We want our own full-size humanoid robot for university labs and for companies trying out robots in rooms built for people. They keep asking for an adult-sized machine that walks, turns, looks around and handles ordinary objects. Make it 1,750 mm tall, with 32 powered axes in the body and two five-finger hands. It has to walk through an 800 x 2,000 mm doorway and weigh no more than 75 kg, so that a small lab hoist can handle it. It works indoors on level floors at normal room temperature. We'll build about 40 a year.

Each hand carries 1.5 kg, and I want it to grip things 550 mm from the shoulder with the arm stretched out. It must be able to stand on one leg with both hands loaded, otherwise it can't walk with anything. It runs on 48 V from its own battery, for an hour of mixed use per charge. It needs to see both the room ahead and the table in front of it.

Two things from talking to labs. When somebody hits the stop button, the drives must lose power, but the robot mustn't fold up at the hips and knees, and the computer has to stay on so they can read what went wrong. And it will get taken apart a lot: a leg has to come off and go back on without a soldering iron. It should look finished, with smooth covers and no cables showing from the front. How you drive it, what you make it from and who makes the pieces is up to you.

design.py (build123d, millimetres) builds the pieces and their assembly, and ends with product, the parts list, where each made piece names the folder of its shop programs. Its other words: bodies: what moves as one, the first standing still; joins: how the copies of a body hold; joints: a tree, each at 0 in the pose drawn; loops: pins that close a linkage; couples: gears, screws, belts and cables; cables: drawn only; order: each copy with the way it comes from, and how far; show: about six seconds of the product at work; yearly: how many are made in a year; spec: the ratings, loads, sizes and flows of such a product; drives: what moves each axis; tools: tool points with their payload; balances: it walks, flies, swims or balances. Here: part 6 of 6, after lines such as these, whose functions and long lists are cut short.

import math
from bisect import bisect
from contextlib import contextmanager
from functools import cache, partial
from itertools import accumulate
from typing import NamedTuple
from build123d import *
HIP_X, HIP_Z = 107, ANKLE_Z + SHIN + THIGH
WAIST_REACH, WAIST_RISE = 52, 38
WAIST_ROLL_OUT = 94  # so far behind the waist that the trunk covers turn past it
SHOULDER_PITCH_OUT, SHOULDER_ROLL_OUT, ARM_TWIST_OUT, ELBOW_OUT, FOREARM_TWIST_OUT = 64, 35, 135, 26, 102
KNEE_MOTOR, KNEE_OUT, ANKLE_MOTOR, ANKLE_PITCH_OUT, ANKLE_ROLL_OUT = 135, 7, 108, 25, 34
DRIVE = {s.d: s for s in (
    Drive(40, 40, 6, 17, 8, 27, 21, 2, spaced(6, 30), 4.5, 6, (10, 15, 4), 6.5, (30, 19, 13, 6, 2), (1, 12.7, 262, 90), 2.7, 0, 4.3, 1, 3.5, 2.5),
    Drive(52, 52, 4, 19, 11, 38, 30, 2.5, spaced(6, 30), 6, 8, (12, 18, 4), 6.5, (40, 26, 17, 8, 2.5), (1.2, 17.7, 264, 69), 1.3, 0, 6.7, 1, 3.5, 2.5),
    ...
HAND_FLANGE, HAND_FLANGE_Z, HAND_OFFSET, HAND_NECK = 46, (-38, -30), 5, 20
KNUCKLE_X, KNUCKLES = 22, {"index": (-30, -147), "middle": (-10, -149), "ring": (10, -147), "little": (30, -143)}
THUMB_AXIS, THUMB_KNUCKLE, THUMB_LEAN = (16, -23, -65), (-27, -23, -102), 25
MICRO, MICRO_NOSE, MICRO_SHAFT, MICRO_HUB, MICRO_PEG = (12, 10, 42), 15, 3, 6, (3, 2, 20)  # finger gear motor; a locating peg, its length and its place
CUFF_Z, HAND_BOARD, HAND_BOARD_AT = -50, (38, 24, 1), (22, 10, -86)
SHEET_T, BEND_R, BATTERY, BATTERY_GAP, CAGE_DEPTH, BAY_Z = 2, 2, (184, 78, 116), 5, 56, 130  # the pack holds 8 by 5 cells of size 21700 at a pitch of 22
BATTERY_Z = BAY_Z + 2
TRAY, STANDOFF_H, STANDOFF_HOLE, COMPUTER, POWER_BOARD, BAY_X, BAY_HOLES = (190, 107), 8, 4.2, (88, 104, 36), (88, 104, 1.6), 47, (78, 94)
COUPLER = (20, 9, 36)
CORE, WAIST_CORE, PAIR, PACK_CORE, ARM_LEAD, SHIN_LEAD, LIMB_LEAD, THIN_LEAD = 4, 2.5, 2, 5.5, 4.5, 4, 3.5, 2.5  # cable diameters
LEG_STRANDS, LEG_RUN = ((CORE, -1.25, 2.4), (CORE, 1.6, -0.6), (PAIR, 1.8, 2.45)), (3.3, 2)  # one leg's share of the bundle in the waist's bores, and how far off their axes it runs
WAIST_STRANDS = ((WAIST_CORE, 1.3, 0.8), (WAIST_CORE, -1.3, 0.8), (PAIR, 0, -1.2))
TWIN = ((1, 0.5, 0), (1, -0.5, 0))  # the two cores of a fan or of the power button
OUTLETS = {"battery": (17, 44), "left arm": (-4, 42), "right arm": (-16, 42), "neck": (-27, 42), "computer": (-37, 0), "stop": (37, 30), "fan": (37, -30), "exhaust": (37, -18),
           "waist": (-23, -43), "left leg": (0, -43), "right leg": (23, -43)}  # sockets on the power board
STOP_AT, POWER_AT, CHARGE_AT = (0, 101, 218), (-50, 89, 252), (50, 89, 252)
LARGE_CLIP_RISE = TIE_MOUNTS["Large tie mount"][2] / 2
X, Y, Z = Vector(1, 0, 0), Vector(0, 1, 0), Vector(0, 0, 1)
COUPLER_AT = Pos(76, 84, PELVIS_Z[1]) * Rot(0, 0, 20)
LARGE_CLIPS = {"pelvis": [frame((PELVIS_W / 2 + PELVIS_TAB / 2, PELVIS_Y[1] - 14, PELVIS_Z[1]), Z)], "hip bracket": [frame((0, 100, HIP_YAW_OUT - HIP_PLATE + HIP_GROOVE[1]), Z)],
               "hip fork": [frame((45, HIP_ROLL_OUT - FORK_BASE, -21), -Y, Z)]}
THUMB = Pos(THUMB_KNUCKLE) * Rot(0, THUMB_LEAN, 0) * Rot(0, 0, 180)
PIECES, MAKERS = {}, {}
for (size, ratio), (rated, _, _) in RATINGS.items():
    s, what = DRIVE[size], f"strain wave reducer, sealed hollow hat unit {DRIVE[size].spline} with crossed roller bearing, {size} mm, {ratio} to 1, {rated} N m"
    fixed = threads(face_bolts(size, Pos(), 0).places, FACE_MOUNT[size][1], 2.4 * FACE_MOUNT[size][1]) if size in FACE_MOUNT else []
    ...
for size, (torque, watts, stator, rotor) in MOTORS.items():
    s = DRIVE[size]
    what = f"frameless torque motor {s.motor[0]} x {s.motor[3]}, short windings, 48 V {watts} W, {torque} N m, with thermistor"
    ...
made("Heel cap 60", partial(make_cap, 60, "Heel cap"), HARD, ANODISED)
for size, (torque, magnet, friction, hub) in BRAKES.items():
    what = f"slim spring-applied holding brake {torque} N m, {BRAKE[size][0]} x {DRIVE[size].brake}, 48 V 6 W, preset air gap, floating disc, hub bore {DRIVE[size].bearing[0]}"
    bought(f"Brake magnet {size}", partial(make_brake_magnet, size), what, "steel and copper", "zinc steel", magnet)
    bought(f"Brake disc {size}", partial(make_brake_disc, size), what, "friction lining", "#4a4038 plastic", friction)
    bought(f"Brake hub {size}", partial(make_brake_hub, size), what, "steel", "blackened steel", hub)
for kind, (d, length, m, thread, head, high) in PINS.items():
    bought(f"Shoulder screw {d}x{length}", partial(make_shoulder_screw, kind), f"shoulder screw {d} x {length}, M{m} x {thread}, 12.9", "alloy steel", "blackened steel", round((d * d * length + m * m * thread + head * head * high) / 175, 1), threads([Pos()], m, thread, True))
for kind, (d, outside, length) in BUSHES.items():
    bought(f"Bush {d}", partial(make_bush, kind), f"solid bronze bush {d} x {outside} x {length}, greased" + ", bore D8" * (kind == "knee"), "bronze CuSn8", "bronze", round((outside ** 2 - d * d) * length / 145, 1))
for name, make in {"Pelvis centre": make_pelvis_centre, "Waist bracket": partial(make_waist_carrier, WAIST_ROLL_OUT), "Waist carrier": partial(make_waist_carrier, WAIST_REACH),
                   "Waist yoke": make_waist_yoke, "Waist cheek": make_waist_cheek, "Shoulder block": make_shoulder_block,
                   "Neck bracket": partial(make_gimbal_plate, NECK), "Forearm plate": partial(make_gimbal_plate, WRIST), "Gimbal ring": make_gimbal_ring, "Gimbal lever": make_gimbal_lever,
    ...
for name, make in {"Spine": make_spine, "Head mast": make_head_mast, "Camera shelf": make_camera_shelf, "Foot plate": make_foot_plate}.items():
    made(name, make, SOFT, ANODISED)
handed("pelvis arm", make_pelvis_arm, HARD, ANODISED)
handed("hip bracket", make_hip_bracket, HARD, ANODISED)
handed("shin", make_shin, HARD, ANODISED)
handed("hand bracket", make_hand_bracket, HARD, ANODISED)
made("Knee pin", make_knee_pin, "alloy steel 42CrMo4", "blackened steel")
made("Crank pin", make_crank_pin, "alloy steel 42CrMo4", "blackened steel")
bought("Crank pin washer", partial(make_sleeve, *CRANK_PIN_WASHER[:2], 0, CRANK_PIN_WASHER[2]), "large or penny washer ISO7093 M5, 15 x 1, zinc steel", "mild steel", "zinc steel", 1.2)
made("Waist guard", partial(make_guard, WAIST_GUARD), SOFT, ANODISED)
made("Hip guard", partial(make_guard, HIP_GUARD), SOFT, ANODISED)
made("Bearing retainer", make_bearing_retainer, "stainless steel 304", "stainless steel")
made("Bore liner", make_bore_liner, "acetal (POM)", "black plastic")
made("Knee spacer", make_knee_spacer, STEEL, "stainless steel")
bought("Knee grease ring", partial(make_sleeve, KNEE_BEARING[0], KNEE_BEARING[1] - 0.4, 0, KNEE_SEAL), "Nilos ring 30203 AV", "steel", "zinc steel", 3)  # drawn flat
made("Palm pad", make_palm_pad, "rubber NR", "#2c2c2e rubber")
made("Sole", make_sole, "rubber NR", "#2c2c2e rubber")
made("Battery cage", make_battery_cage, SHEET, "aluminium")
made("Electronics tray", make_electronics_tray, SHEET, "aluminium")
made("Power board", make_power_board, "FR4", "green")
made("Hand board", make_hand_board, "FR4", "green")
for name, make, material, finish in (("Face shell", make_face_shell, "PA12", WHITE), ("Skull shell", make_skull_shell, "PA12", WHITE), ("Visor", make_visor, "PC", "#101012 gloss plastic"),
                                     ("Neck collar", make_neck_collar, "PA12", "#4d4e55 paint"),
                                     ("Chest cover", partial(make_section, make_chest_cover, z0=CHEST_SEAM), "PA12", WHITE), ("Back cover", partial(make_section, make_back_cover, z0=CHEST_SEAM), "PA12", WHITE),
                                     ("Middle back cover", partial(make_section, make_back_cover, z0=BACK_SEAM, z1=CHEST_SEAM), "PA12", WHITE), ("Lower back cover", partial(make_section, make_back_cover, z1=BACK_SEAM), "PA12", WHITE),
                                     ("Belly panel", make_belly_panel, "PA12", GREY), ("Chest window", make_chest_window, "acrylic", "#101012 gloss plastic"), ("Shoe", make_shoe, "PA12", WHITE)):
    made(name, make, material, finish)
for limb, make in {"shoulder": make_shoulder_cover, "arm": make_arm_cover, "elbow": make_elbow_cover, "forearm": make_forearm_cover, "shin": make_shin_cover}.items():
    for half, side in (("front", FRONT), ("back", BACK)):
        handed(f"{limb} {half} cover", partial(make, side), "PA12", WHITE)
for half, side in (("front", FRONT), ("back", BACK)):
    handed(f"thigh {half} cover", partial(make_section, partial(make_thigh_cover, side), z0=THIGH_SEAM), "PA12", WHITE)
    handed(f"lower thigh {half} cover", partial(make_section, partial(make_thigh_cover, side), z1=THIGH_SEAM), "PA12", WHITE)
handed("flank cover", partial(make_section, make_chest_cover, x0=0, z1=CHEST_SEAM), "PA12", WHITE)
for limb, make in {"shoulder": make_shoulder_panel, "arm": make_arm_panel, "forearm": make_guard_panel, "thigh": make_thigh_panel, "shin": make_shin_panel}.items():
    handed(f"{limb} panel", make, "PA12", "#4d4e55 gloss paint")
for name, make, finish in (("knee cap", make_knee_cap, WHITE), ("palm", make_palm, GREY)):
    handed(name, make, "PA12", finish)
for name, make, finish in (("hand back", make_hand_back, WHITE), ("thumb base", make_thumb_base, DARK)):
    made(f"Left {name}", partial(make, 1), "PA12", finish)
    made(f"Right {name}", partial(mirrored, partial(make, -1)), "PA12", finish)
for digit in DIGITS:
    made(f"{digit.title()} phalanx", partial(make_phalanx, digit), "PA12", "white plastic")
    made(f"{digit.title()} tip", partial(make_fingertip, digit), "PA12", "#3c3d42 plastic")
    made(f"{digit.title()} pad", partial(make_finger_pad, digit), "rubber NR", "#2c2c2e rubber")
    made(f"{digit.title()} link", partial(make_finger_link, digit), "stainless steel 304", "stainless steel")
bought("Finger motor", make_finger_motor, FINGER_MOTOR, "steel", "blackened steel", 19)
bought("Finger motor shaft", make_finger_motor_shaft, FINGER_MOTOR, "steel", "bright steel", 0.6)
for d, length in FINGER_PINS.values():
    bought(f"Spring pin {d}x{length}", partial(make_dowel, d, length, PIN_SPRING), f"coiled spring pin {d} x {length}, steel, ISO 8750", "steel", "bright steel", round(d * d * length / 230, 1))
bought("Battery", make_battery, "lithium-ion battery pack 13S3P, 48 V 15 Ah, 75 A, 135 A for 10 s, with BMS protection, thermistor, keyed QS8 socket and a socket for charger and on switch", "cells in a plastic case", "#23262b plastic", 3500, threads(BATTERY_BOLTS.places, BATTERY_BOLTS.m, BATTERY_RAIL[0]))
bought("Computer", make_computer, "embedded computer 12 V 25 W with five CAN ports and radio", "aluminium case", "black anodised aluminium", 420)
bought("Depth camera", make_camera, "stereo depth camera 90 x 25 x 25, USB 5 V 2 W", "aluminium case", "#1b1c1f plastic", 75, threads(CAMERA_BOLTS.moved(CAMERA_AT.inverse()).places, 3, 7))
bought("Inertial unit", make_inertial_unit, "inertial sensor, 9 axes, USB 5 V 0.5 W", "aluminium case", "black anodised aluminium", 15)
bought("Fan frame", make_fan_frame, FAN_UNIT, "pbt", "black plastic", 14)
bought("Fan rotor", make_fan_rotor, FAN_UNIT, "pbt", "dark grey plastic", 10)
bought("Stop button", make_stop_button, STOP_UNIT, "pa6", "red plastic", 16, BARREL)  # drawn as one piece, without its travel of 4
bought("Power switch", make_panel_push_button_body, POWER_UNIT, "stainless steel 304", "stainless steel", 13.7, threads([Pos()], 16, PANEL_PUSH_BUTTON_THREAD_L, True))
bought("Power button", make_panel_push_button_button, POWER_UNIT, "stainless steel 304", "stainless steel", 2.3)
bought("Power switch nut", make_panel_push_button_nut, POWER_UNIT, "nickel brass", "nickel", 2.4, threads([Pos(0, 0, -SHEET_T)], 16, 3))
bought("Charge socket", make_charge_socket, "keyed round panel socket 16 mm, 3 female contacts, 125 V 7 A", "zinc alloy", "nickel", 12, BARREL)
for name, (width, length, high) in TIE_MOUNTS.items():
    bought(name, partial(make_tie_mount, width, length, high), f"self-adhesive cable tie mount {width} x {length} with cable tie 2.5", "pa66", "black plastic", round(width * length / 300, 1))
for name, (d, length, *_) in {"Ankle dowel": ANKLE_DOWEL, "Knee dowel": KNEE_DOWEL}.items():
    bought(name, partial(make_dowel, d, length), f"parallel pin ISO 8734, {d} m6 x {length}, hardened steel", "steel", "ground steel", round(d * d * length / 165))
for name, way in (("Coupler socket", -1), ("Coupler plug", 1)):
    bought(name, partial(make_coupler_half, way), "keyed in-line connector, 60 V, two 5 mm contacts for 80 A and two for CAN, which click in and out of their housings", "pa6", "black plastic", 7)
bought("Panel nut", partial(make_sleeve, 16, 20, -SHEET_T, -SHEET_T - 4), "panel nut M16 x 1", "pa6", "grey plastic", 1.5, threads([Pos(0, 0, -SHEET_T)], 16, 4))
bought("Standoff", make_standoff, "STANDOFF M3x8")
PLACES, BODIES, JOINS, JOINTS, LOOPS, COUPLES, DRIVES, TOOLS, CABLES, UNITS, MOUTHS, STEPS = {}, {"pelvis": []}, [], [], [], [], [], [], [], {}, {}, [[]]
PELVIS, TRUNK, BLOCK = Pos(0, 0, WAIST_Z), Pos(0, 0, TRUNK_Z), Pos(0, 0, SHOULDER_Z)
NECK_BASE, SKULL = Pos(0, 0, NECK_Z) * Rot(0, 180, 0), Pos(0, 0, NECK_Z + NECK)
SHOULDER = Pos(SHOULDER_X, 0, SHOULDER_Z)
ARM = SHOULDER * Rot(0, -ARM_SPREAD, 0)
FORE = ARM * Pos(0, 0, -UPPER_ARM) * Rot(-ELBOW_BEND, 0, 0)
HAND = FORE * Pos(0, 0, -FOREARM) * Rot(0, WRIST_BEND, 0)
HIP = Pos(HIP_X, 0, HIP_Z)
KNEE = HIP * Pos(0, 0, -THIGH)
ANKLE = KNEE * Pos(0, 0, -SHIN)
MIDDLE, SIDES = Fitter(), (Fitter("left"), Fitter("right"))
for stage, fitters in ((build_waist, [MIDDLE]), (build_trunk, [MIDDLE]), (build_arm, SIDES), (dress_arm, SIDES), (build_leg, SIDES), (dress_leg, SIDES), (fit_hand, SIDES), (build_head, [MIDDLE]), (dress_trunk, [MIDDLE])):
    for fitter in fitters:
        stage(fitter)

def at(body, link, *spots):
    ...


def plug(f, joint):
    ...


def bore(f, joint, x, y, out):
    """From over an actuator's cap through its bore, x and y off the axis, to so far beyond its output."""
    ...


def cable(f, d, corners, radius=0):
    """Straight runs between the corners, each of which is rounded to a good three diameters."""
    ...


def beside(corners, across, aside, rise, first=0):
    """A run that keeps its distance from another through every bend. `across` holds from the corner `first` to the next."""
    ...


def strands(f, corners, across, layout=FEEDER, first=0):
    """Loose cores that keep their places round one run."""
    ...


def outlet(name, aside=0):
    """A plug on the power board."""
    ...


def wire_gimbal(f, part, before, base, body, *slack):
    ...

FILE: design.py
def wire_trunk(f):
    trunk, pack = partial(at, "trunk", TRUNK), BATTERY_Z + BATTERY[2] / 2 + 6
    for aside in (-5.5, 5.5):
        x = BAY_X + OUTLETS["battery"][0] + aside
        cable(f, PACK_CORE, trunk((x, 31, pack), (x, 31, 216), (x, -20, 216)) + outlet("battery", aside))
    cable(f, 4, outlet("computer") + trunk((-3, -20, 130)))
    # each lead to a trunk cover hangs in a service loop, so that the cover can stand 150 off while its plugs are reached
    cable(f, THIN_LEAD, outlet("stop") + trunk((110, -20, 160), (110, 10, 160), (110, 10, 95), (110, 32, 95), (110, 32, 208), (60, 60, 218), (26, 66, 218), (7, 78, 218)))
    strands(f, trunk((-66, 31, pack), (-66, 31, 206), (-110, 16, 206), (-110, 16, 125), (-110, 36, 125), (-110, 36, 212), (POWER_AT[0], 46, 222), (POWER_AT[0], 46, POWER_AT[2]), (POWER_AT[0], POWER_AT[1] - 32, POWER_AT[2])), X, TWIN)
    cable(f, LIMB_LEAD, trunk((-56, 31, pack), (-58, 31, 211), (-45, 52, 204), (100, 54, 196), (85, 48, 226), (CHARGE_AT[0], 48, 228), (CHARGE_AT[0], 52, CHARGE_AT[2]), (CHARGE_AT[0], CHARGE_AT[1] - 21, CHARGE_AT[2])))
    strands(f, outlet("exhaust") + trunk((116, -20, 112), (116, 20, 112), (116, 20, 170), (116, 44, 170), (116, 44, 130), (112, 60, 130), (108, 60, 216), (100, 77, 216), (92, 78, 216)), Z, TWIN)
    strands(f, trunk((42, 78, 202), (30, 78, 202), (18, 76, 197), (-18, 76, 197), (-30, 78, 202), (-42, 78, 202)), Z, TWIN)
    strands(f, outlet("fan") + trunk((99, -20, 100), (99, -30, 40), (84, -50, 40), (90, -61, 130), (72, -61, 130)), Z, TWIN)
    strands(f, trunk((22, -61, 130), (-22, -61, 130)), Z, TWIN)
    cable(f, THIN_LEAD, trunk((-26, -36, 88), (-26, -36, 53.5), (-12, -36, 53.5)))
    # both cameras have micro-coaxial USB leads, whose wafer plugs, 5 wide, pass the neck's bore and then click into the USB-C heads
    cable(f, THIN_LEAD, trunk((-38, -26, 172), (-38, -26, 188), (-38, -60, 191)))
    cable(f, THIN_LEAD, trunk((-60, -26, 172), (-60, -40, 222), (-10, -40, 222), (-1, 1, 219)) + bore(f, "neck yaw", -1, -1.3, 14)[1:] + at("neck", NECK_BASE, (-6, 24, -14), (-27, 22, -30), (-28, 22, -60))
          + at("head", SKULL, (30, 0, 10), (26, -10, 90), (26, -47, 90)))
    for side, way in zip(SIDES, (1, -1)):
        x = BAY_X + OUTLETS[side.name("arm")][0]
        cable(f, ARM_LEAD, outlet(side.name("arm")) + trunk((x, -21, 185), (53 + 3 * way, -44, 190), (37 + 3 * way, -36, 226 + 2 * way), (way * 8, -40, 231 + 2 * way), (way * 8, 0, 232), (way * 32, 0, 232)))
    cable(f, THIN_LEAD, outlet("neck") + trunk((20, -20, 183), (44, -51, 183), (44, -51, 224), (15, -51, 223), (-3, -33, 224), (-3, -15, 228)) + plug(f, "neck yaw"))
    wire_gimbal(f, "neck", "neck yaw", NECK_BASE, "neck", (-21, 30, -50), (-6, 38, -66))

def wire_waist(f):
    """The cores run through the three bores as one loose bundle, clear of the liners. Most of the waist's half turn goes into the 100 of it in the yaw actuator, so they are of fine rope lay, made to be twisted."""
    trunk, upper, lower, pelvis = (partial(at, body, link) for body, link in (("trunk", TRUNK), ("upper waist", TRUNK), ("lower waist", PELVIS), ("pelvis", PELVIS)))
    rear, slot, clip = WAIST_ROLL_OUT + DRIVE[80].length, 3.3 - WAIST_REACH, LARGE_CLIPS["pelvis"][0].position + Z * LARGE_CLIP_RISE
    pitch = trunk((59, 0, 24), (59, 0, 0)) + upper((-60, 0, 0))
    yaw = upper((-60, 0, slot), (0, 0, slot)) + lower((0, 0, -56))
    roll = lower((0, 72, -54), (0, 59, 0)) + pelvis((0, rear + 9, 0))
    strands(f, outlet("waist") + trunk((36, -23, 77), (47, -21, 71), (51, -4, 42)) + pitch + upper((-64, -7, -16), (-62, -22, -23), (-45, -9, -29)) + plug(f, "trunk pitch"), Y, WAIST_STRANDS, 4)
    strands(f, plug(f, "trunk pitch") + upper((-43, 10, -38), (-48, 13, -58), (-32, 0, slot)) + yaw[1:2] + lower((0, 0, -39), (-7, 11, -41), (-4, 23, -45)) + plug(f, "waist yaw"), -Y, WAIST_STRANDS, 3)
    strands(f, plug(f, "waist yaw") + lower((-8, 40, -40), (-11, 60, -22), (-7, 72, 0), (0, 82, 0)) + roll[2:] + pelvis((-2, rear + 7, 16), (0, rear + 7, 22)) + plug(f, "waist roll"), -Z, WAIST_STRANDS, 4)
    left = outlet("left leg") + trunk((46, -20, 77), (57, -11, 61), (59, -5, 53), (60, 2, 36)), pelvis((clip.X, rear + 9, clip.Z), (clip.X, 134, clip.Z), (60, 121, -11), (68, 109, -23))
    right = outlet("right leg") + trunk((70, -20, 77), (70, -13, 66), (64, -9, 52), (65, -7, 38)), pelvis((-clip.X, rear + 4, clip.Z), (-clip.X, 143, clip.Z), (-52, 116, -15), (-70, 104, -23))
    x, y, z = (COUPLER_AT * Pos(0, COUPLER[2] / 4, COUPLER[1] / 2)).position
    for (head, tail), way in ((left, 1), (right, -1)):
        run = beside(pitch + yaw + roll, Y, way * LEG_RUN[0], LEG_RUN[1])
        strands(f, head + run + tail + pelvis((way * x, y, z)), Y, [(d, way * aside, rise) for d, aside, rise in LEG_STRANDS], len(head))


def wire_leg(f):
    fork, thigh = partial(at, "hip fork", HIP), partial(at, "thigh", HIP)
    over, (_, y, z) = LARGE_CLIPS["hip bracket"][0].position.Z + LARGE_CLIP_RISE, LARGE_CLIPS["hip fork"][0].position - Y * LARGE_CLIP_RISE
    strands(f, at("pelvis", PELVIS * COUPLER_AT, (0, -COUPLER[2] / 4, COUPLER[1] / 2), (0, -26, COUPLER[1] / 2)) + at("pelvis", PELVIS, (98, 52, 8)) + plug(f, "hip yaw"), X)
    strands(f, plug(f, "hip yaw") + at("pelvis", PELVIS, (HIP_X, 4, 9)) + at("hip bracket", HIP, (0, 1, 64), (0, 46, 65), (0, 66, over), (0, 117, over), (13, 166, 64), (13, 177, 59), (12, 182, 40), (20, 183, 10), (20, 181, -38)) + plug(f, "hip roll"), X)
    # from its tie on the fork it hangs in a loop that is about 20 longer than the full stride needs
    strands(f, plug(f, "hip roll") + at("hip bracket", HIP, (-16, 181, -42), (0, 180, -19), (9, 175, -4)) + fork((11, 65.5, 4), (16, 65, z), (36, y, z), (54, y, z), (69, 55, -78), (71, 28, -70)) + thigh((73, 22, -49)) + plug(f, "hip pitch"), Z)
    strands(f, plug(f, "hip pitch") + thigh((75, -15, -45), (78, -13, -71), (101, -6, -76), (105, 37, -109)) + plug(f, "knee"), Z)
    cable(f, SHIN_LEAD, plug(f, "knee") + thigh((106, 0, -KNEE_MOTOR), (-16, 0, -KNEE_MOTOR), (-14, 10, -200), (5, 21, -240), (5, 21, -385)) + at("shin", KNEE, (0, 36, -8), (-8, 24, -52), (-12, 44, -82), (-22, 46, -107), (-51, 44, -ANKLE_MOTOR))
          + plug(f, "ankle pitch"))
    cable(f, SHIN_LEAD, plug(f, "ankle pitch") + at("shin", KNEE, (-46, 3, -146), (-21, 25, -166), (0, 19, -187), (0, 19, -304)) + at("ankle", ANKLE, (0, 51, 47), (0, 30, 31)) + plug(f, "ankle roll"))


def wire_arm(f):
    hand, (x, y, z) = partial(at, "hand", HAND), HAND_BOARD_AT
    cable(f, ARM_LEAD, plug(f, "shoulder pitch") + bore(f, "shoulder pitch", -3, 0, 16) + at("shoulder", SHOULDER, (-48, 29, -13), (-45, 35, -20), (-32, 44, -21), (-25, 44, -9), (0, 42, 17)) + at("arm root", ARM, (0, 44, -17))
          + plug(f, "shoulder roll"))
    cable(f, LIMB_LEAD, plug(f, "shoulder roll") + at("arm root", ARM, (0, 37, -42), (0, 20, -60)) + plug(f, "arm twist"))
    cable(f, LIMB_LEAD, plug(f, "arm twist") + bore(f, "arm twist", -4.6, 0, 40) + at("upper arm", ARM, (-16, 0, -196), (-17.5, 0, -212.5), (-36, 0, -218.5)) + plug(f, "elbow"))
    cable(f, THIN_LEAD, plug(f, "elbow") + at("upper arm", ARM, (-39.5, -2, -232.5)) + at("elbow bracket", FORE, (-38, 0, 4), (-39, 0, -22), (-29, 0, -34), (-15, 0, -35)) + plug(f, "forearm twist"))
    wire_gimbal(f, "wrist", "forearm twist", FORE * Pos(0, 0, -FOREARM_TWIST_OUT), "forearm", (-21, 9, -58), (14, 6, -82), (14, 6, -106), (18, 14, -121), (14, 39, -126), (10, 43, -142))
    cable(f, THIN_LEAD, plug(f, "wrist roll") + hand((-3, 28, -4), (HAND_OFFSET, 28, -26), (HAND_OFFSET - 1, -1, -26), (HAND_OFFSET - 1, 0, z + 4), (x - 2, 0, z + 4)))
    for k, (across, knuckle) in enumerate(KNUCKLES.values()):
        cable(f, 1, hand((x - 2, y - 12 + 8 * k, z - 9), (x - 9, y - 12 + 8 * k, z - 9), (x - 9, across, z - 15), (x - 6, across, knuckle + MICRO[2] - 2)))
    cable(f, 1, hand((x - 2, y + 4, z + 9), (x - 7, y + 4, z + 9), (x - 7, y + 4, THUMB_AXIS[2] - MICRO[1] / 2)))
    cable(f, 1, hand((x - 2, y + 12, z + 9), (x - 11, y + 12, z + 7), (HAND_OFFSET + 4, 1, z + 8), (HAND_OFFSET + 1, 1, CUFF_Z - 6), (HAND_OFFSET + 1, -22, CUFF_Z - 6))
          + at("thumb base", HAND * THUMB, (0, 0, MICRO[2] + 11), (0, 0, MICRO[2])))


wire_trunk(MIDDLE)
wire_waist(MIDDLE)
for fitter in SIDES:
    wire_leg(fitter)
    wire_arm(fitter)

def copies(piece):
    shape = MAKERS[piece]()
    return [place * shape for place in PLACES[piece]]


if __name__ == "__main__":
    assembly = Compound(children=[
        *copies("Pelvis centre"),  # Pelvis centre
        *copies("Left pelvis arm"),  # Left pelvis arm
        *copies("Large tie mount"),  # Large tie mount
        *copies("Coupler socket"),  # Coupler socket
        *copies("Coupler plug"),  # Coupler plug
        *copies("Cap screw M6x25"),  # Cap screw M6x25
        *copies("Right pelvis arm"),  # Right pelvis arm
        *copies("Housing 80"),  # Housing 80
        *copies("Bearing 6705 outer ring"),  # Bearing 6705 outer ring
        *copies("Bearing 6705 inner ring"),  # Bearing 6705 inner ring
        *copies("Stator 80"),  # Stator 80
        *copies("Rotor shaft 80"),  # Rotor shaft 80
        *copies("Rotor 80"),  # Rotor 80
        *copies("Flexspline 80x101"),  # Flexspline 80x101
        *copies("Circular spline 80x101"),  # Circular spline 80x101
        *copies("Wave generator 80x101"),  # Wave generator 80x101
        *copies("Output seal 80x101"),  # Output seal 80x101
        *copies("Shaft seal 80x101"),  # Shaft seal 80x101
        *copies("Cap screw M2.5x10"),  # Cap screw M2.5x10
        *copies("Shield 80"),  # Shield 80
        *copies("Brake magnet 80"),  # Brake magnet 80
        *copies("Brake disc 80"),  # Brake disc 80
        *copies("Brake hub 80"),  # Brake hub 80
        *copies("Cap screw M2x8"),  # Cap screw M2x8
        *copies("Motor encoder ring 80"),  # Motor encoder ring 80
        *copies("Output tube 80x82"),  # Output tube 80x82
        *copies("Output encoder ring 80"),  # Output encoder ring 80
        *copies("Driver board 80"),  # Driver board 80
        *copies("Socket 14"),  # Socket 14
        *copies("Cap screw M2x5"),  # Cap screw M2x5
        *copies("Cap 80"),  # Cap 80
        *copies("Tube bush 20"),  # Tube bush 20
        *copies("Heat pad 80"),  # Heat pad 80
        *copies("Countersunk screw M2x25"),  # Countersunk screw M2x25
        *copies("Plug 14"),  # Plug 14
        *copies("Bore liner"),  # Bore liner
        *copies("Countersunk screw M4x14"),  # Countersunk screw M4x14
        *copies("Waist guard"),  # Waist guard
        *copies("Cap screw M2.5x8"),  # Cap screw M2.5x8
        *copies("Waist bracket"),  # Waist bracket
        *copies("Cap screw M4x16"),  # Cap screw M4x16
        *copies("Output tube 80x74"),  # Output tube 80x74
        *copies("Countersunk screw M4x10"),  # Countersunk screw M4x10
        *copies("Waist carrier"),  # Waist carrier
        *copies("Cap screw M4x10"),  # Cap screw M4x10
        *copies("Output tube 80x87"),  # Output tube 80x87
        *copies("Trunnion cap 80"),  # Trunnion cap 80
        *copies("Waist yoke"),  # Waist yoke
        *copies("Waist cheek"),  # Waist cheek
        *copies("Inertial unit"),  # Inertial unit
        *copies("Cap screw M3x8"),  # Cap screw M3x8
        *copies("Spine"),  # Spine
        *copies("Cap screw M5x16"),  # Cap screw M5x16
        *copies("Shoulder block"),  # Shoulder block
        *copies("Cap screw M5x22"),  # Cap screw M5x22
        *copies("Battery cage"),  # Battery cage
        *copies("Cap screw M4x8"),  # Cap screw M4x8
        *copies("Battery"),  # Battery
        *copies("Electronics tray"),  # Electronics tray
        *copies("Standoff"),  # Standoff
        *copies("Computer"),  # Computer
        *copies("Cap screw M3x6"),  # Cap screw M3x6
        *copies("Power board"),  # Power board
        *copies("Camera shelf"),  # Camera shelf
        *copies("Depth camera"),  # Depth camera
        *copies("Cap screw M3x12"),  # Cap screw M3x12
        *copies("Cap screw M2.5x30"),  # Cap screw M2.5x30
        *copies("Housing 70"),  # Housing 70
        *copies("Stator 70"),  # Stator 70
        *copies("Rotor shaft 70"),  # Rotor shaft 70
        *copies("Rotor 70"),  # Rotor 70
        *copies("Flexspline 70x101"),  # Flexspline 70x101
        *copies("Circular spline 70x101"),  # Circular spline 70x101
        *copies("Wave generator 70x101"),  # Wave generator 70x101
        *copies("Output seal 70x101"),  # Output seal 70x101
        *copies("Shaft seal 70x101"),  # Shaft seal 70x101
        *copies("Shield 70"),  # Shield 70
        *copies("Brake magnet 70"),  # Brake magnet 70
        *copies("Brake disc 70"),  # Brake disc 70
        *copies("Brake hub 70"),  # Brake hub 70
        *copies("Motor encoder ring 70"),  # Motor encoder ring 70
        *copies("Output tube 70x82"),  # Output tube 70x82
        *copies("Output encoder ring 70"),  # Output encoder ring 70
        *copies("Driver board 70"),  # Driver board 70
        *copies("Cap 70"),  # Cap 70
        *copies("Heat pad 70"),  # Heat pad 70
        *copies("Countersunk screw M3x8"),  # Countersunk screw M3x8
        *copies("Shoulder bracket"),  # Shoulder bracket
        *copies("Cap screw M3x20"),  # Cap screw M3x20
        *copies("Shoulder ring"),  # Shoulder ring
        *copies("Output tube 70x74"),  # Output tube 70x74
        *copies("Trunnion cap 70"),  # Trunnion cap 70
        *copies("Shoulder cheek"),  # Shoulder cheek
        *copies("Countersunk screw M4x12"),  # Countersunk screw M4x12
        *copies("Housing 60"),  # Housing 60
        *copies("Bearing 6704 outer ring"),  # Bearing 6704 outer ring
        *copies("Bearing 6704 inner ring"),  # Bearing 6704 inner ring
        *copies("Stator 60"),  # Stator 60
        *copies("Rotor shaft 60"),  # Rotor shaft 60
        *copies("Rotor 60"),  # Rotor 60
        *copies("Flexspline 60x101"),  # Flexspline 60x101
        *copies("Circular spline 60x101"),  # Circular spline 60x101
        *copies("Wave generator 60x101"),  # Wave generator 60x101
        *copies("Output seal 60x101"),  # Output seal 60x101
        *copies("Shaft seal 60x101"),  # Shaft seal 60x101
        *copies("Cap screw M2x10"),  # Cap screw M2x10
        *copies("Shield 60"),  # Shield 60
        *copies("Motor encoder ring 60"),  # Motor encoder ring 60
        *copies("Output tube 60x76"),  # Output tube 60x76
        *copies("Output encoder ring 60"),  # Output encoder ring 60
        *copies("Driver board 60"),  # Driver board 60
        *copies("Socket 17.5"),  # Socket 17.5
        *copies("Cap screw M2x4"),  # Cap screw M2x4
        *copies("Cap 60"),  # Cap 60
        *copies("Tube bush 15"),  # Tube bush 15
        *copies("Countersunk screw M2x20"),  # Countersunk screw M2x20
        *copies("Plug 17.5"),  # Plug 17.5
        *copies("Twist hub"),  # Twist hub
        *copies("Upper arm"),  # Upper arm
        *copies("Countersunk screw M3x10"),  # Countersunk screw M3x10
        *copies("Output tube 60x61"),  # Output tube 60x61
        *copies("Trunnion cap 60"),  # Trunnion cap 60
        *copies("Elbow bracket"),  # Elbow bracket
        *copies("Elbow cheek"),  # Elbow cheek
        *copies("Housing 52"),  # Housing 52
        *copies("Bearing 6701 outer ring"),  # Bearing 6701 outer ring
        *copies("Bearing 6701 inner ring"),  # Bearing 6701 inner ring
        *copies("Stator 52"),  # Stator 52
        *copies("Rotor shaft 52"),  # Rotor shaft 52
        *copies("Rotor 52"),  # Rotor 52
        *copies("Flexspline 52x101"),  # Flexspline 52x101
        *copies("Circular spline 52x101"),  # Circular spline 52x101
        *copies("Wave generator 52x101"),  # Wave generator 52x101
        *copies("Output seal 52x101"),  # Output seal 52x101
        *copies("Shaft seal 52x101"),  # Shaft seal 52x101
        *copies("Shield 52"),  # Shield 52
        *copies("Motor encoder ring 52"),  # Motor encoder ring 52
        *copies("Output tube 52x62"),  # Output tube 52x62
        *copies("Output encoder ring 52"),  # Output encoder ring 52
        *copies("Driver board 52"),  # Driver board 52
        *copies("Socket 12.5"),  # Socket 12.5
        *copies("Cap 52"),  # Cap 52
        *copies("Tube bush 8"),  # Tube bush 8
        *copies("Plug 12.5"),  # Plug 12.5
        *copies("Countersunk screw M2.5x6"),  # Countersunk screw M2.5x6
        *copies("Forearm plate"),  # Forearm plate
        *copies("Cap screw M2.5x12"),  # Cap screw M2.5x12
        *copies("Housing 40"),  # Housing 40
        *copies("Bearing 6700 outer ring"),  # Bearing 6700 outer ring
        *copies("Bearing 6700 inner ring"),  # Bearing 6700 inner ring
        *copies("Stator 40"),  # Stator 40
        *copies("Rotor shaft 40"),  # Rotor shaft 40
        *copies("Rotor 40"),  # Rotor 40
        *copies("Flexspline 40x101"),  # Flexspline 40x101
        *copies("Circular spline 40x101"),  # Circular spline 40x101
        *copies("Wave generator 40x101"),  # Wave generator 40x101
        *copies("Output seal 40x101"),  # Output seal 40x101
        *copies("Shaft seal 40x101"),  # Shaft seal 40x101
        *copies("Shield 40"),  # Shield 40
        *copies("Motor encoder ring 40"),  # Motor encoder ring 40
        *copies("Output tube 40x48"),  # Output tube 40x48
        *copies("Output encoder ring 40"),  # Output encoder ring 40
        *copies("Driver board 40"),  # Driver board 40
        *copies("Cap 40"),  # Cap 40
        *copies("Tube bush 6"),  # Tube bush 6
        *copies("Countersunk screw M2x16"),  # Countersunk screw M2x16
        *copies("Countersunk screw M2x8"),  # Countersunk screw M2x8
        *copies("Gimbal crank"),  # Gimbal crank
        *copies("Bearing RE2008 outer ring"),  # Bearing RE2008 outer ring
        *copies("Bearing RE2008 inner ring"),  # Bearing RE2008 inner ring
        *copies("Bearing retainer"),  # Bearing retainer
        *copies("Cap screw M2x6"),  # Cap screw M2x6
        *copies("Gimbal ring"),  # Gimbal ring
        *copies("Gimbal lever"),  # Gimbal lever
        *copies("Wrist link"),  # Wrist link
        *copies("Bush 4"),  # Bush 4
        *copies("Shoulder screw 4x3"),  # Shoulder screw 4x3
        *copies("Tie mount"),  # Tie mount
        *copies("Left shoulder front cover"),  # Left shoulder front cover
        *copies("Left shoulder panel"),  # Left shoulder panel
        *copies("Cap screw M2.5x6"),  # Cap screw M2.5x6
        *copies("Left shoulder back cover"),  # Left shoulder back cover
        *copies("Left arm back cover"),  # Left arm back cover
        *copies("Left arm front cover"),  # Left arm front cover
        *copies("Left arm panel"),  # Left arm panel
        *copies("Tapping screw 2.2x6.5"),  # Tapping screw 2.2x6.5
        *copies("Left elbow back cover"),  # Left elbow back cover
        *copies("Left elbow front cover"),  # Left elbow front cover
        *copies("Left forearm back cover"),  # Left forearm back cover
        *copies("Left forearm front cover"),  # Left forearm front cover
        *copies("Left forearm panel"),  # Left forearm panel
        *copies("Right shoulder front cover"),  # Right shoulder front cover
        *copies("Right shoulder panel"),  # Right shoulder panel
        *copies("Right shoulder back cover"),  # Right shoulder back cover
        *copies("Right arm back cover"),  # Right arm back cover
        *copies("Right arm front cover"),  # Right arm front cover
        *copies("Right arm panel"),  # Right arm panel
        *copies("Right elbow back cover"),  # Right elbow back cover
        *copies("Right elbow front cover"),  # Right elbow front cover
        *copies("Right forearm back cover"),  # Right forearm back cover
        *copies("Right forearm front cover"),  # Right forearm front cover
        *copies("Right forearm panel"),  # Right forearm panel
        *copies("Flexspline 90x51"),  # Flexspline 90x51
        *copies("Circular spline 90x51"),  # Circular spline 90x51
        *copies("Wave generator 90x51"),  # Wave generator 90x51
        *copies("Output seal 90x51"),  # Output seal 90x51
        *copies("Shaft seal 90x51"),  # Shaft seal 90x51
        *copies("Output tube 90x92"),  # Output tube 90x92
        *copies("Left hip bracket"),  # Left hip bracket
        *copies("Cap screw M4x14"),  # Cap screw M4x14
        *copies("Housing 120"),  # Housing 120
        *copies("Bearing 6709 outer ring"),  # Bearing 6709 outer ring
        *copies("Bearing 6709 inner ring"),  # Bearing 6709 inner ring
        *copies("Stator 120"),  # Stator 120
        *copies("Rotor shaft 120"),  # Rotor shaft 120
        *copies("Rotor 120"),  # Rotor 120
        *copies("Flexspline 120x51"),  # Flexspline 120x51
        *copies("Circular spline 120x51"),  # Circular spline 120x51
        *copies("Wave generator 120x51"),  # Wave generator 120x51
        *copies("Output seal 120x51"),  # Output seal 120x51
        *copies("Shaft seal 120x51"),  # Shaft seal 120x51
        *copies("Cap screw M4x20"),  # Cap screw M4x20
        *copies("Shield 120"),  # Shield 120
        *copies("Brake magnet 120"),  # Brake magnet 120
        *copies("Brake disc 120"),  # Brake disc 120
        *copies("Brake hub 120"),  # Brake hub 120
        *copies("Motor encoder ring 120"),  # Motor encoder ring 120
        *copies("Output tube 120x105"),  # Output tube 120x105
        *copies("Output encoder ring 120"),  # Output encoder ring 120
        *copies("Driver board 120"),  # Driver board 120
        *copies("Socket 27"),  # Socket 27
        *copies("Cap 120"),  # Cap 120
        *copies("Tube bush 40"),  # Tube bush 40
        *copies("Heat pad 120"),  # Heat pad 120
        *copies("Countersunk screw M2.5x30"),  # Countersunk screw M2.5x30
        *copies("Plug 27"),  # Plug 27
        *copies("Cap screw M5x14"),  # Cap screw M5x14
        *copies("Hip guard"),  # Hip guard
        *copies("Hip fork"),  # Hip fork
        *copies("Thigh"),  # Thigh
        *copies("Output tube 120x97"),  # Output tube 120x97
        *copies("Trunnion cap 120"),  # Trunnion cap 120
        *copies("Hip hub"),  # Hip hub
        *copies("Cap screw M5x12"),  # Cap screw M5x12
        *copies("Output tube 120x107"),  # Output tube 120x107
        *copies("Knee crank"),  # Knee crank
        *copies("Crank pin"),  # Crank pin
        *copies("Cap screw M5x20"),  # Cap screw M5x20
        *copies("Bearing 30203 outer ring"),  # Bearing 30203 outer ring
        *copies("Bearing 30203 inner ring"),  # Bearing 30203 inner ring
        *copies("Knee grease ring"),  # Knee grease ring
        *copies("Knee spacer"),  # Knee spacer
        *copies("Left shin"),  # Left shin
        *copies("Knee dowel"),  # Knee dowel
        *copies("Flexspline 70x51"),  # Flexspline 70x51
        *copies("Circular spline 70x51"),  # Circular spline 70x51
        *copies("Wave generator 70x51"),  # Wave generator 70x51
        *copies("Output seal 70x51"),  # Output seal 70x51
        *copies("Shaft seal 70x51"),  # Shaft seal 70x51
        *copies("Output tube 70x69"),  # Output tube 70x69
        *copies("Ankle crank"),  # Ankle crank
        *copies("Ankle carrier"),  # Ankle carrier
        *copies("Flexspline 60x51"),  # Flexspline 60x51
        *copies("Circular spline 60x51"),  # Circular spline 60x51
        *copies("Wave generator 60x51"),  # Wave generator 60x51
        *copies("Output seal 60x51"),  # Output seal 60x51
        *copies("Shaft seal 60x51"),  # Shaft seal 60x51
        *copies("Output tube 60x75"),  # Output tube 60x75
        *copies("Heel cap 60"),  # Heel cap 60
        *copies("Bearing 6708 outer ring"),  # Bearing 6708 outer ring
        *copies("Bearing 6708 inner ring"),  # Bearing 6708 inner ring
        *copies("Ankle lever"),  # Ankle lever
        *copies("Ankle dowel"),  # Ankle dowel
        *copies("Ankle trunnion"),  # Ankle trunnion
        *copies("Ankle rod"),  # Ankle rod
        *copies("Bush 8"),  # Bush 8
        *copies("Shoulder screw 8x10"),  # Shoulder screw 8x10
        *copies("Toe post"),  # Toe post
        *copies("Heel post"),  # Heel post
        *copies("Bearing 6904 outer ring"),  # Bearing 6904 outer ring
        *copies("Bearing 6904 inner ring"),  # Bearing 6904 inner ring
        *copies("Foot plate"),  # Foot plate
        *copies("Shoe"),  # Shoe
        *copies("Tapping screw 2.9x13"),  # Tapping screw 2.9x13
        *copies("Cap screw M6x16"),  # Cap screw M6x16
        *copies("Sole"),  # Sole
        *copies("Knee pin"),  # Knee pin
        *copies("Knee rod"),  # Knee rod
        *copies("Bush 10"),  # Bush 10
        *copies("Crank pin washer"),  # Crank pin washer
        *copies("Cap screw M5x8"),  # Cap screw M5x8
        *copies("Knee cheek"),  # Knee cheek
        *copies("Knee washer"),  # Knee washer
        *copies("Countersunk screw M8x20"),  # Countersunk screw M8x20
        *copies("Hip cheek"),  # Hip cheek
        *copies("Cap screw M6x14"),  # Cap screw M6x14
        *copies("Cap screw M2.5x25"),  # Cap screw M2.5x25
        *copies("Right hip bracket"),  # Right hip bracket
        *copies("Right shin"),  # Right shin
        *copies("Left shin front cover"),  # Left shin front cover
        *copies("Left shin panel"),  # Left shin panel
        *copies("Left shin back cover"),  # Left shin back cover
        *copies("Left knee cap"),  # Left knee cap
        *copies("Left thigh back cover"),  # Left thigh back cover
        *copies("Left lower thigh back cover"),  # Left lower thigh back cover
        *copies("Left thigh front cover"),  # Left thigh front cover
        *copies("Left lower thigh front cover"),  # Left lower thigh front cover
        *copies("Left thigh panel"),  # Left thigh panel
        *copies("Tapping screw 2.9x9.5"),  # Tapping screw 2.9x9.5
        *copies("Right shin front cover"),  # Right shin front cover
        *copies("Right shin panel"),  # Right shin panel
        *copies("Right shin back cover"),  # Right shin back cover
        *copies("Right knee cap"),  # Right knee cap
        *copies("Right thigh back cover"),  # Right thigh back cover
        *copies("Right lower thigh back cover"),  # Right lower thigh back cover
        *copies("Right thigh front cover"),  # Right thigh front cover
        *copies("Right lower thigh front cover"),  # Right lower thigh front cover
        *copies("Right thigh panel"),  # Right thigh panel
        *copies("Left hand back"),  # Left hand back
        *copies("Finger motor"),  # Finger motor
        *copies("Finger motor shaft"),  # Finger motor shaft
        *copies("Finger phalanx"),  # Finger phalanx
        *copies("Finger tip"),  # Finger tip
        *copies("Finger pad"),  # Finger pad
        *copies("Spring pin 2.5x10"),  # Spring pin 2.5x10
        *copies("Finger link"),  # Finger link
        *copies("Spring pin 3x16"),  # Spring pin 3x16
        *copies("Spring pin 2.5x6"),  # Spring pin 2.5x6
        *copies("Thumb phalanx"),  # Thumb phalanx
        *copies("Thumb tip"),  # Thumb tip
        *copies("Thumb pad"),  # Thumb pad
        *copies("Thumb link"),  # Thumb link
        *copies("Left thumb base"),  # Left thumb base
        *copies("Hand board"),  # Hand board
        *copies("Left palm"),  # Left palm
        *copies("Tapping screw 2.2x9.5"),  # Tapping screw 2.2x9.5
        *copies("Palm pad"),  # Palm pad
        *copies("Left hand bracket"),  # Left hand bracket
        *copies("Tapping screw 2.9x16"),  # Tapping screw 2.9x16
        *copies("Tapping screw 2.9x25"),  # Tapping screw 2.9x25
        *copies("Right hand back"),  # Right hand back
        *copies("Right thumb base"),  # Right thumb base
        *copies("Right palm"),  # Right palm
        *copies("Right hand bracket"),  # Right hand bracket
        *copies("Neck collar"),  # Neck collar
        *copies("Neck bracket"),  # Neck bracket
        *copies("Neck link"),  # Neck link
        *copies("Countersunk screw M2.5x8"),  # Countersunk screw M2.5x8
        *copies("Head mast"),  # Head mast
        *copies("Face shell"),  # Face shell
        *copies("Visor"),  # Visor
        *copies("Skull shell"),  # Skull shell
        *copies("Chest cover"),  # Chest cover
        *copies("Left flank cover"),  # Left flank cover
        *copies("Right flank cover"),  # Right flank cover
        *copies("Belly panel"),  # Belly panel
        *copies("Chest window"),  # Chest window
        *copies("Fan frame"),  # Fan frame
        *copies("Fan rotor"),  # Fan rotor
        *copies("Middle back cover"),  # Middle back cover
        *copies("Back cover"),  # Back cover
        *copies("Lower back cover"),  # Lower back cover
        *copies("Stop button"),  # Stop button
        *copies("Panel nut"),  # Panel nut
        *copies("Power switch"),  # Power switch
        *copies("Power button"),  # Power button
        *copies("Power switch nut"),  # Power switch nut
        *copies("Charge socket"),  # Charge socket
    ])


def sided(side, **angles):
    return {f"{side} {joint.replace('_', ' ')}": angle for joint, angle in angles.items()}


def stride(side, lift):
    return sided(side, hip_pitch=42 * lift, knee=-65 * lift, ankle_pitch=-18 * lift, hip_yaw=8 * lift, hip_roll=4 * lift, ankle_roll=4 * lift)


def reach(side, far):
    return sided(side, shoulder_pitch=45 * far, shoulder_roll=8 * far, elbow=-40 * far, wrist_pitch=15 * far)


def grip(side, shut):
    return sided(side, index=40 * shut, middle=45 * shut, ring=50 * shut, little=55 * shut, thumb=-10 * shut, thumb_swing=40 * shut)


def look(yaw, pitch, roll):
    return {"neck yaw": yaw, "neck pitch": pitch, "neck roll": roll, "waist yaw": yaw / 3}


REST = {drive["joint"]: 0 for drive in DRIVES}
MOVES = ((0.9, REST | stride("left", 1) | reach("right", 0.7) | sided("left", shoulder_roll=10)),
         (0.6, stride("left", 0) | reach("right", 0) | sided("right", shoulder_roll=10)),
         (0.8, stride("right", 1) | reach("left", 0.7)),
         (0.9, stride("right", 0) | reach("left", 1) | look(25, -10, 0) | {"trunk pitch": 16}),
         (0.7, grip("left", 1) | sided("left", forearm_twist=-60, arm_twist=15, wrist_roll=15)),
         (1.1, look(-25, 5, 8) | {"trunk pitch": 0, "waist roll": 5} | sided("right", shoulder_roll=85, arm_twist=-85, elbow=-65, forearm_twist=60)),
         (0.4, sided("right", elbow=-30, wrist_pitch=20, wrist_roll=10) | grip("right", 0.4)),
         (0.4, sided("right", elbow=-65, wrist_pitch=-20) | grip("right", 0)),
         (1.2, REST))
SHOW = [{"move": pose, "seconds": seconds} for (seconds, _), pose in zip(MOVES, accumulate((move for _, move in MOVES), dict.__or__))]

product = {
    "name": "YH Robot full-size humanoid",
    "yearly": 40,
    "pieces": PIECES,
    "bodies": BODIES,
    "joins": JOINS,
    "joints": JOINTS,
    "loops": LOOPS,
    "couples": COUPLES,
    "drives": DRIVES,
    "tools": TOOLS,
    "balances": True,

    # Rails. 48 V, 75 A, 135 A for 10 s: battery, two 10 mm2 cores, slow 100 A main fuse, then the drive relay.
    #   Its precharge resistors, 12 ohm in all, are fed from the 12 V converter's 3 A fuse, by way of the stop button's second contact.
    #   The power button switches the pack's own protection on, and the charge socket feeds it. The stop button drops the relay, which cuts all drives and shuts the brakes;
    #   a drive without a brake then shorts its windings, so that its link sinks slowly. When the button is released, the drives stay off until the computer starts them.
    #   Slow fuses on the power board, each for a chain of power and CAN; in brackets, what its motors, brakes and hand take together at their rating:
    #   each leg 75 A (74), waist 30 A (19, and 30 at peak), each arm 25 A (14, and 23 at peak), neck 5 A (3.4). The computer keeps each chain within its fuse, and their sum within the pack.
    #   Where a chain's cores grow thinner they have a fuse of their own: 15 A on the knee's board for both ankle drives (4.9, and 12 at peak),
    #   10 A in the splice after the shoulder roll (7.2), and 5 A in that after the elbow (3.6).
    #   A chain is spliced through behind each plug, so a socket carries only its own drive's current, and the last plug ends the bus. From size 70 on a driver board has its own fuse,
    #   15 A or, in size 120, 30 A.
    #   12 V, 5 A: converter on the power board, ahead of the relay, for the computer, two pairs of fans and the relay's coil.
    #   5 V, 1 A: the computer's USB, one cable to each camera and one to the inertial unit, which no drive's fuse can cut off.
    # Each actuator has its own driver board, with 12 V and 3.3 V made on it: three half bridges for the motor, the chips that read the rotor's and the output's magnet ring,
    #   an input for the stator's thermistor and, from size 70 on, a 48 V output for the brake.
    # Each hand board ends its arm's chain and makes 12 V, 1 A for six bridges; one five-core lead goes to each finger motor and its encoder.
    # Down to the knee a leg has two loose PTFE cores of 6 mm2 and a CAN pair, and the waist two of 2.5 mm2 and a pair. The other chains are two PTFE cores
    #   (2, 1, 0.75 or 0.25 mm2 for d = 4.5, 4, 3.5 or 2.5), with the CAN wires in their grooves, wrapped in tape.
    # The looms are made and tested on the bench, and nothing is soldered on the robot. Each leg parts at its coupler on the pelvis. A run that passes a bore ends in crimped contacts,
    #   which go through it one by one and then click into their housing; a release tool frees them again.
    # Every cable is drawn as one round, and the splices and the leads of thermistor and brake inside an actuator are left out
    "cables": CABLES,
    "order": STEPS[0],  # each cable is threaded as its joint is built, which no step says
    "show": SHOW,
    "spec": {"grams": 57000, "size": [None, None, 1750], "volts": 48},
}
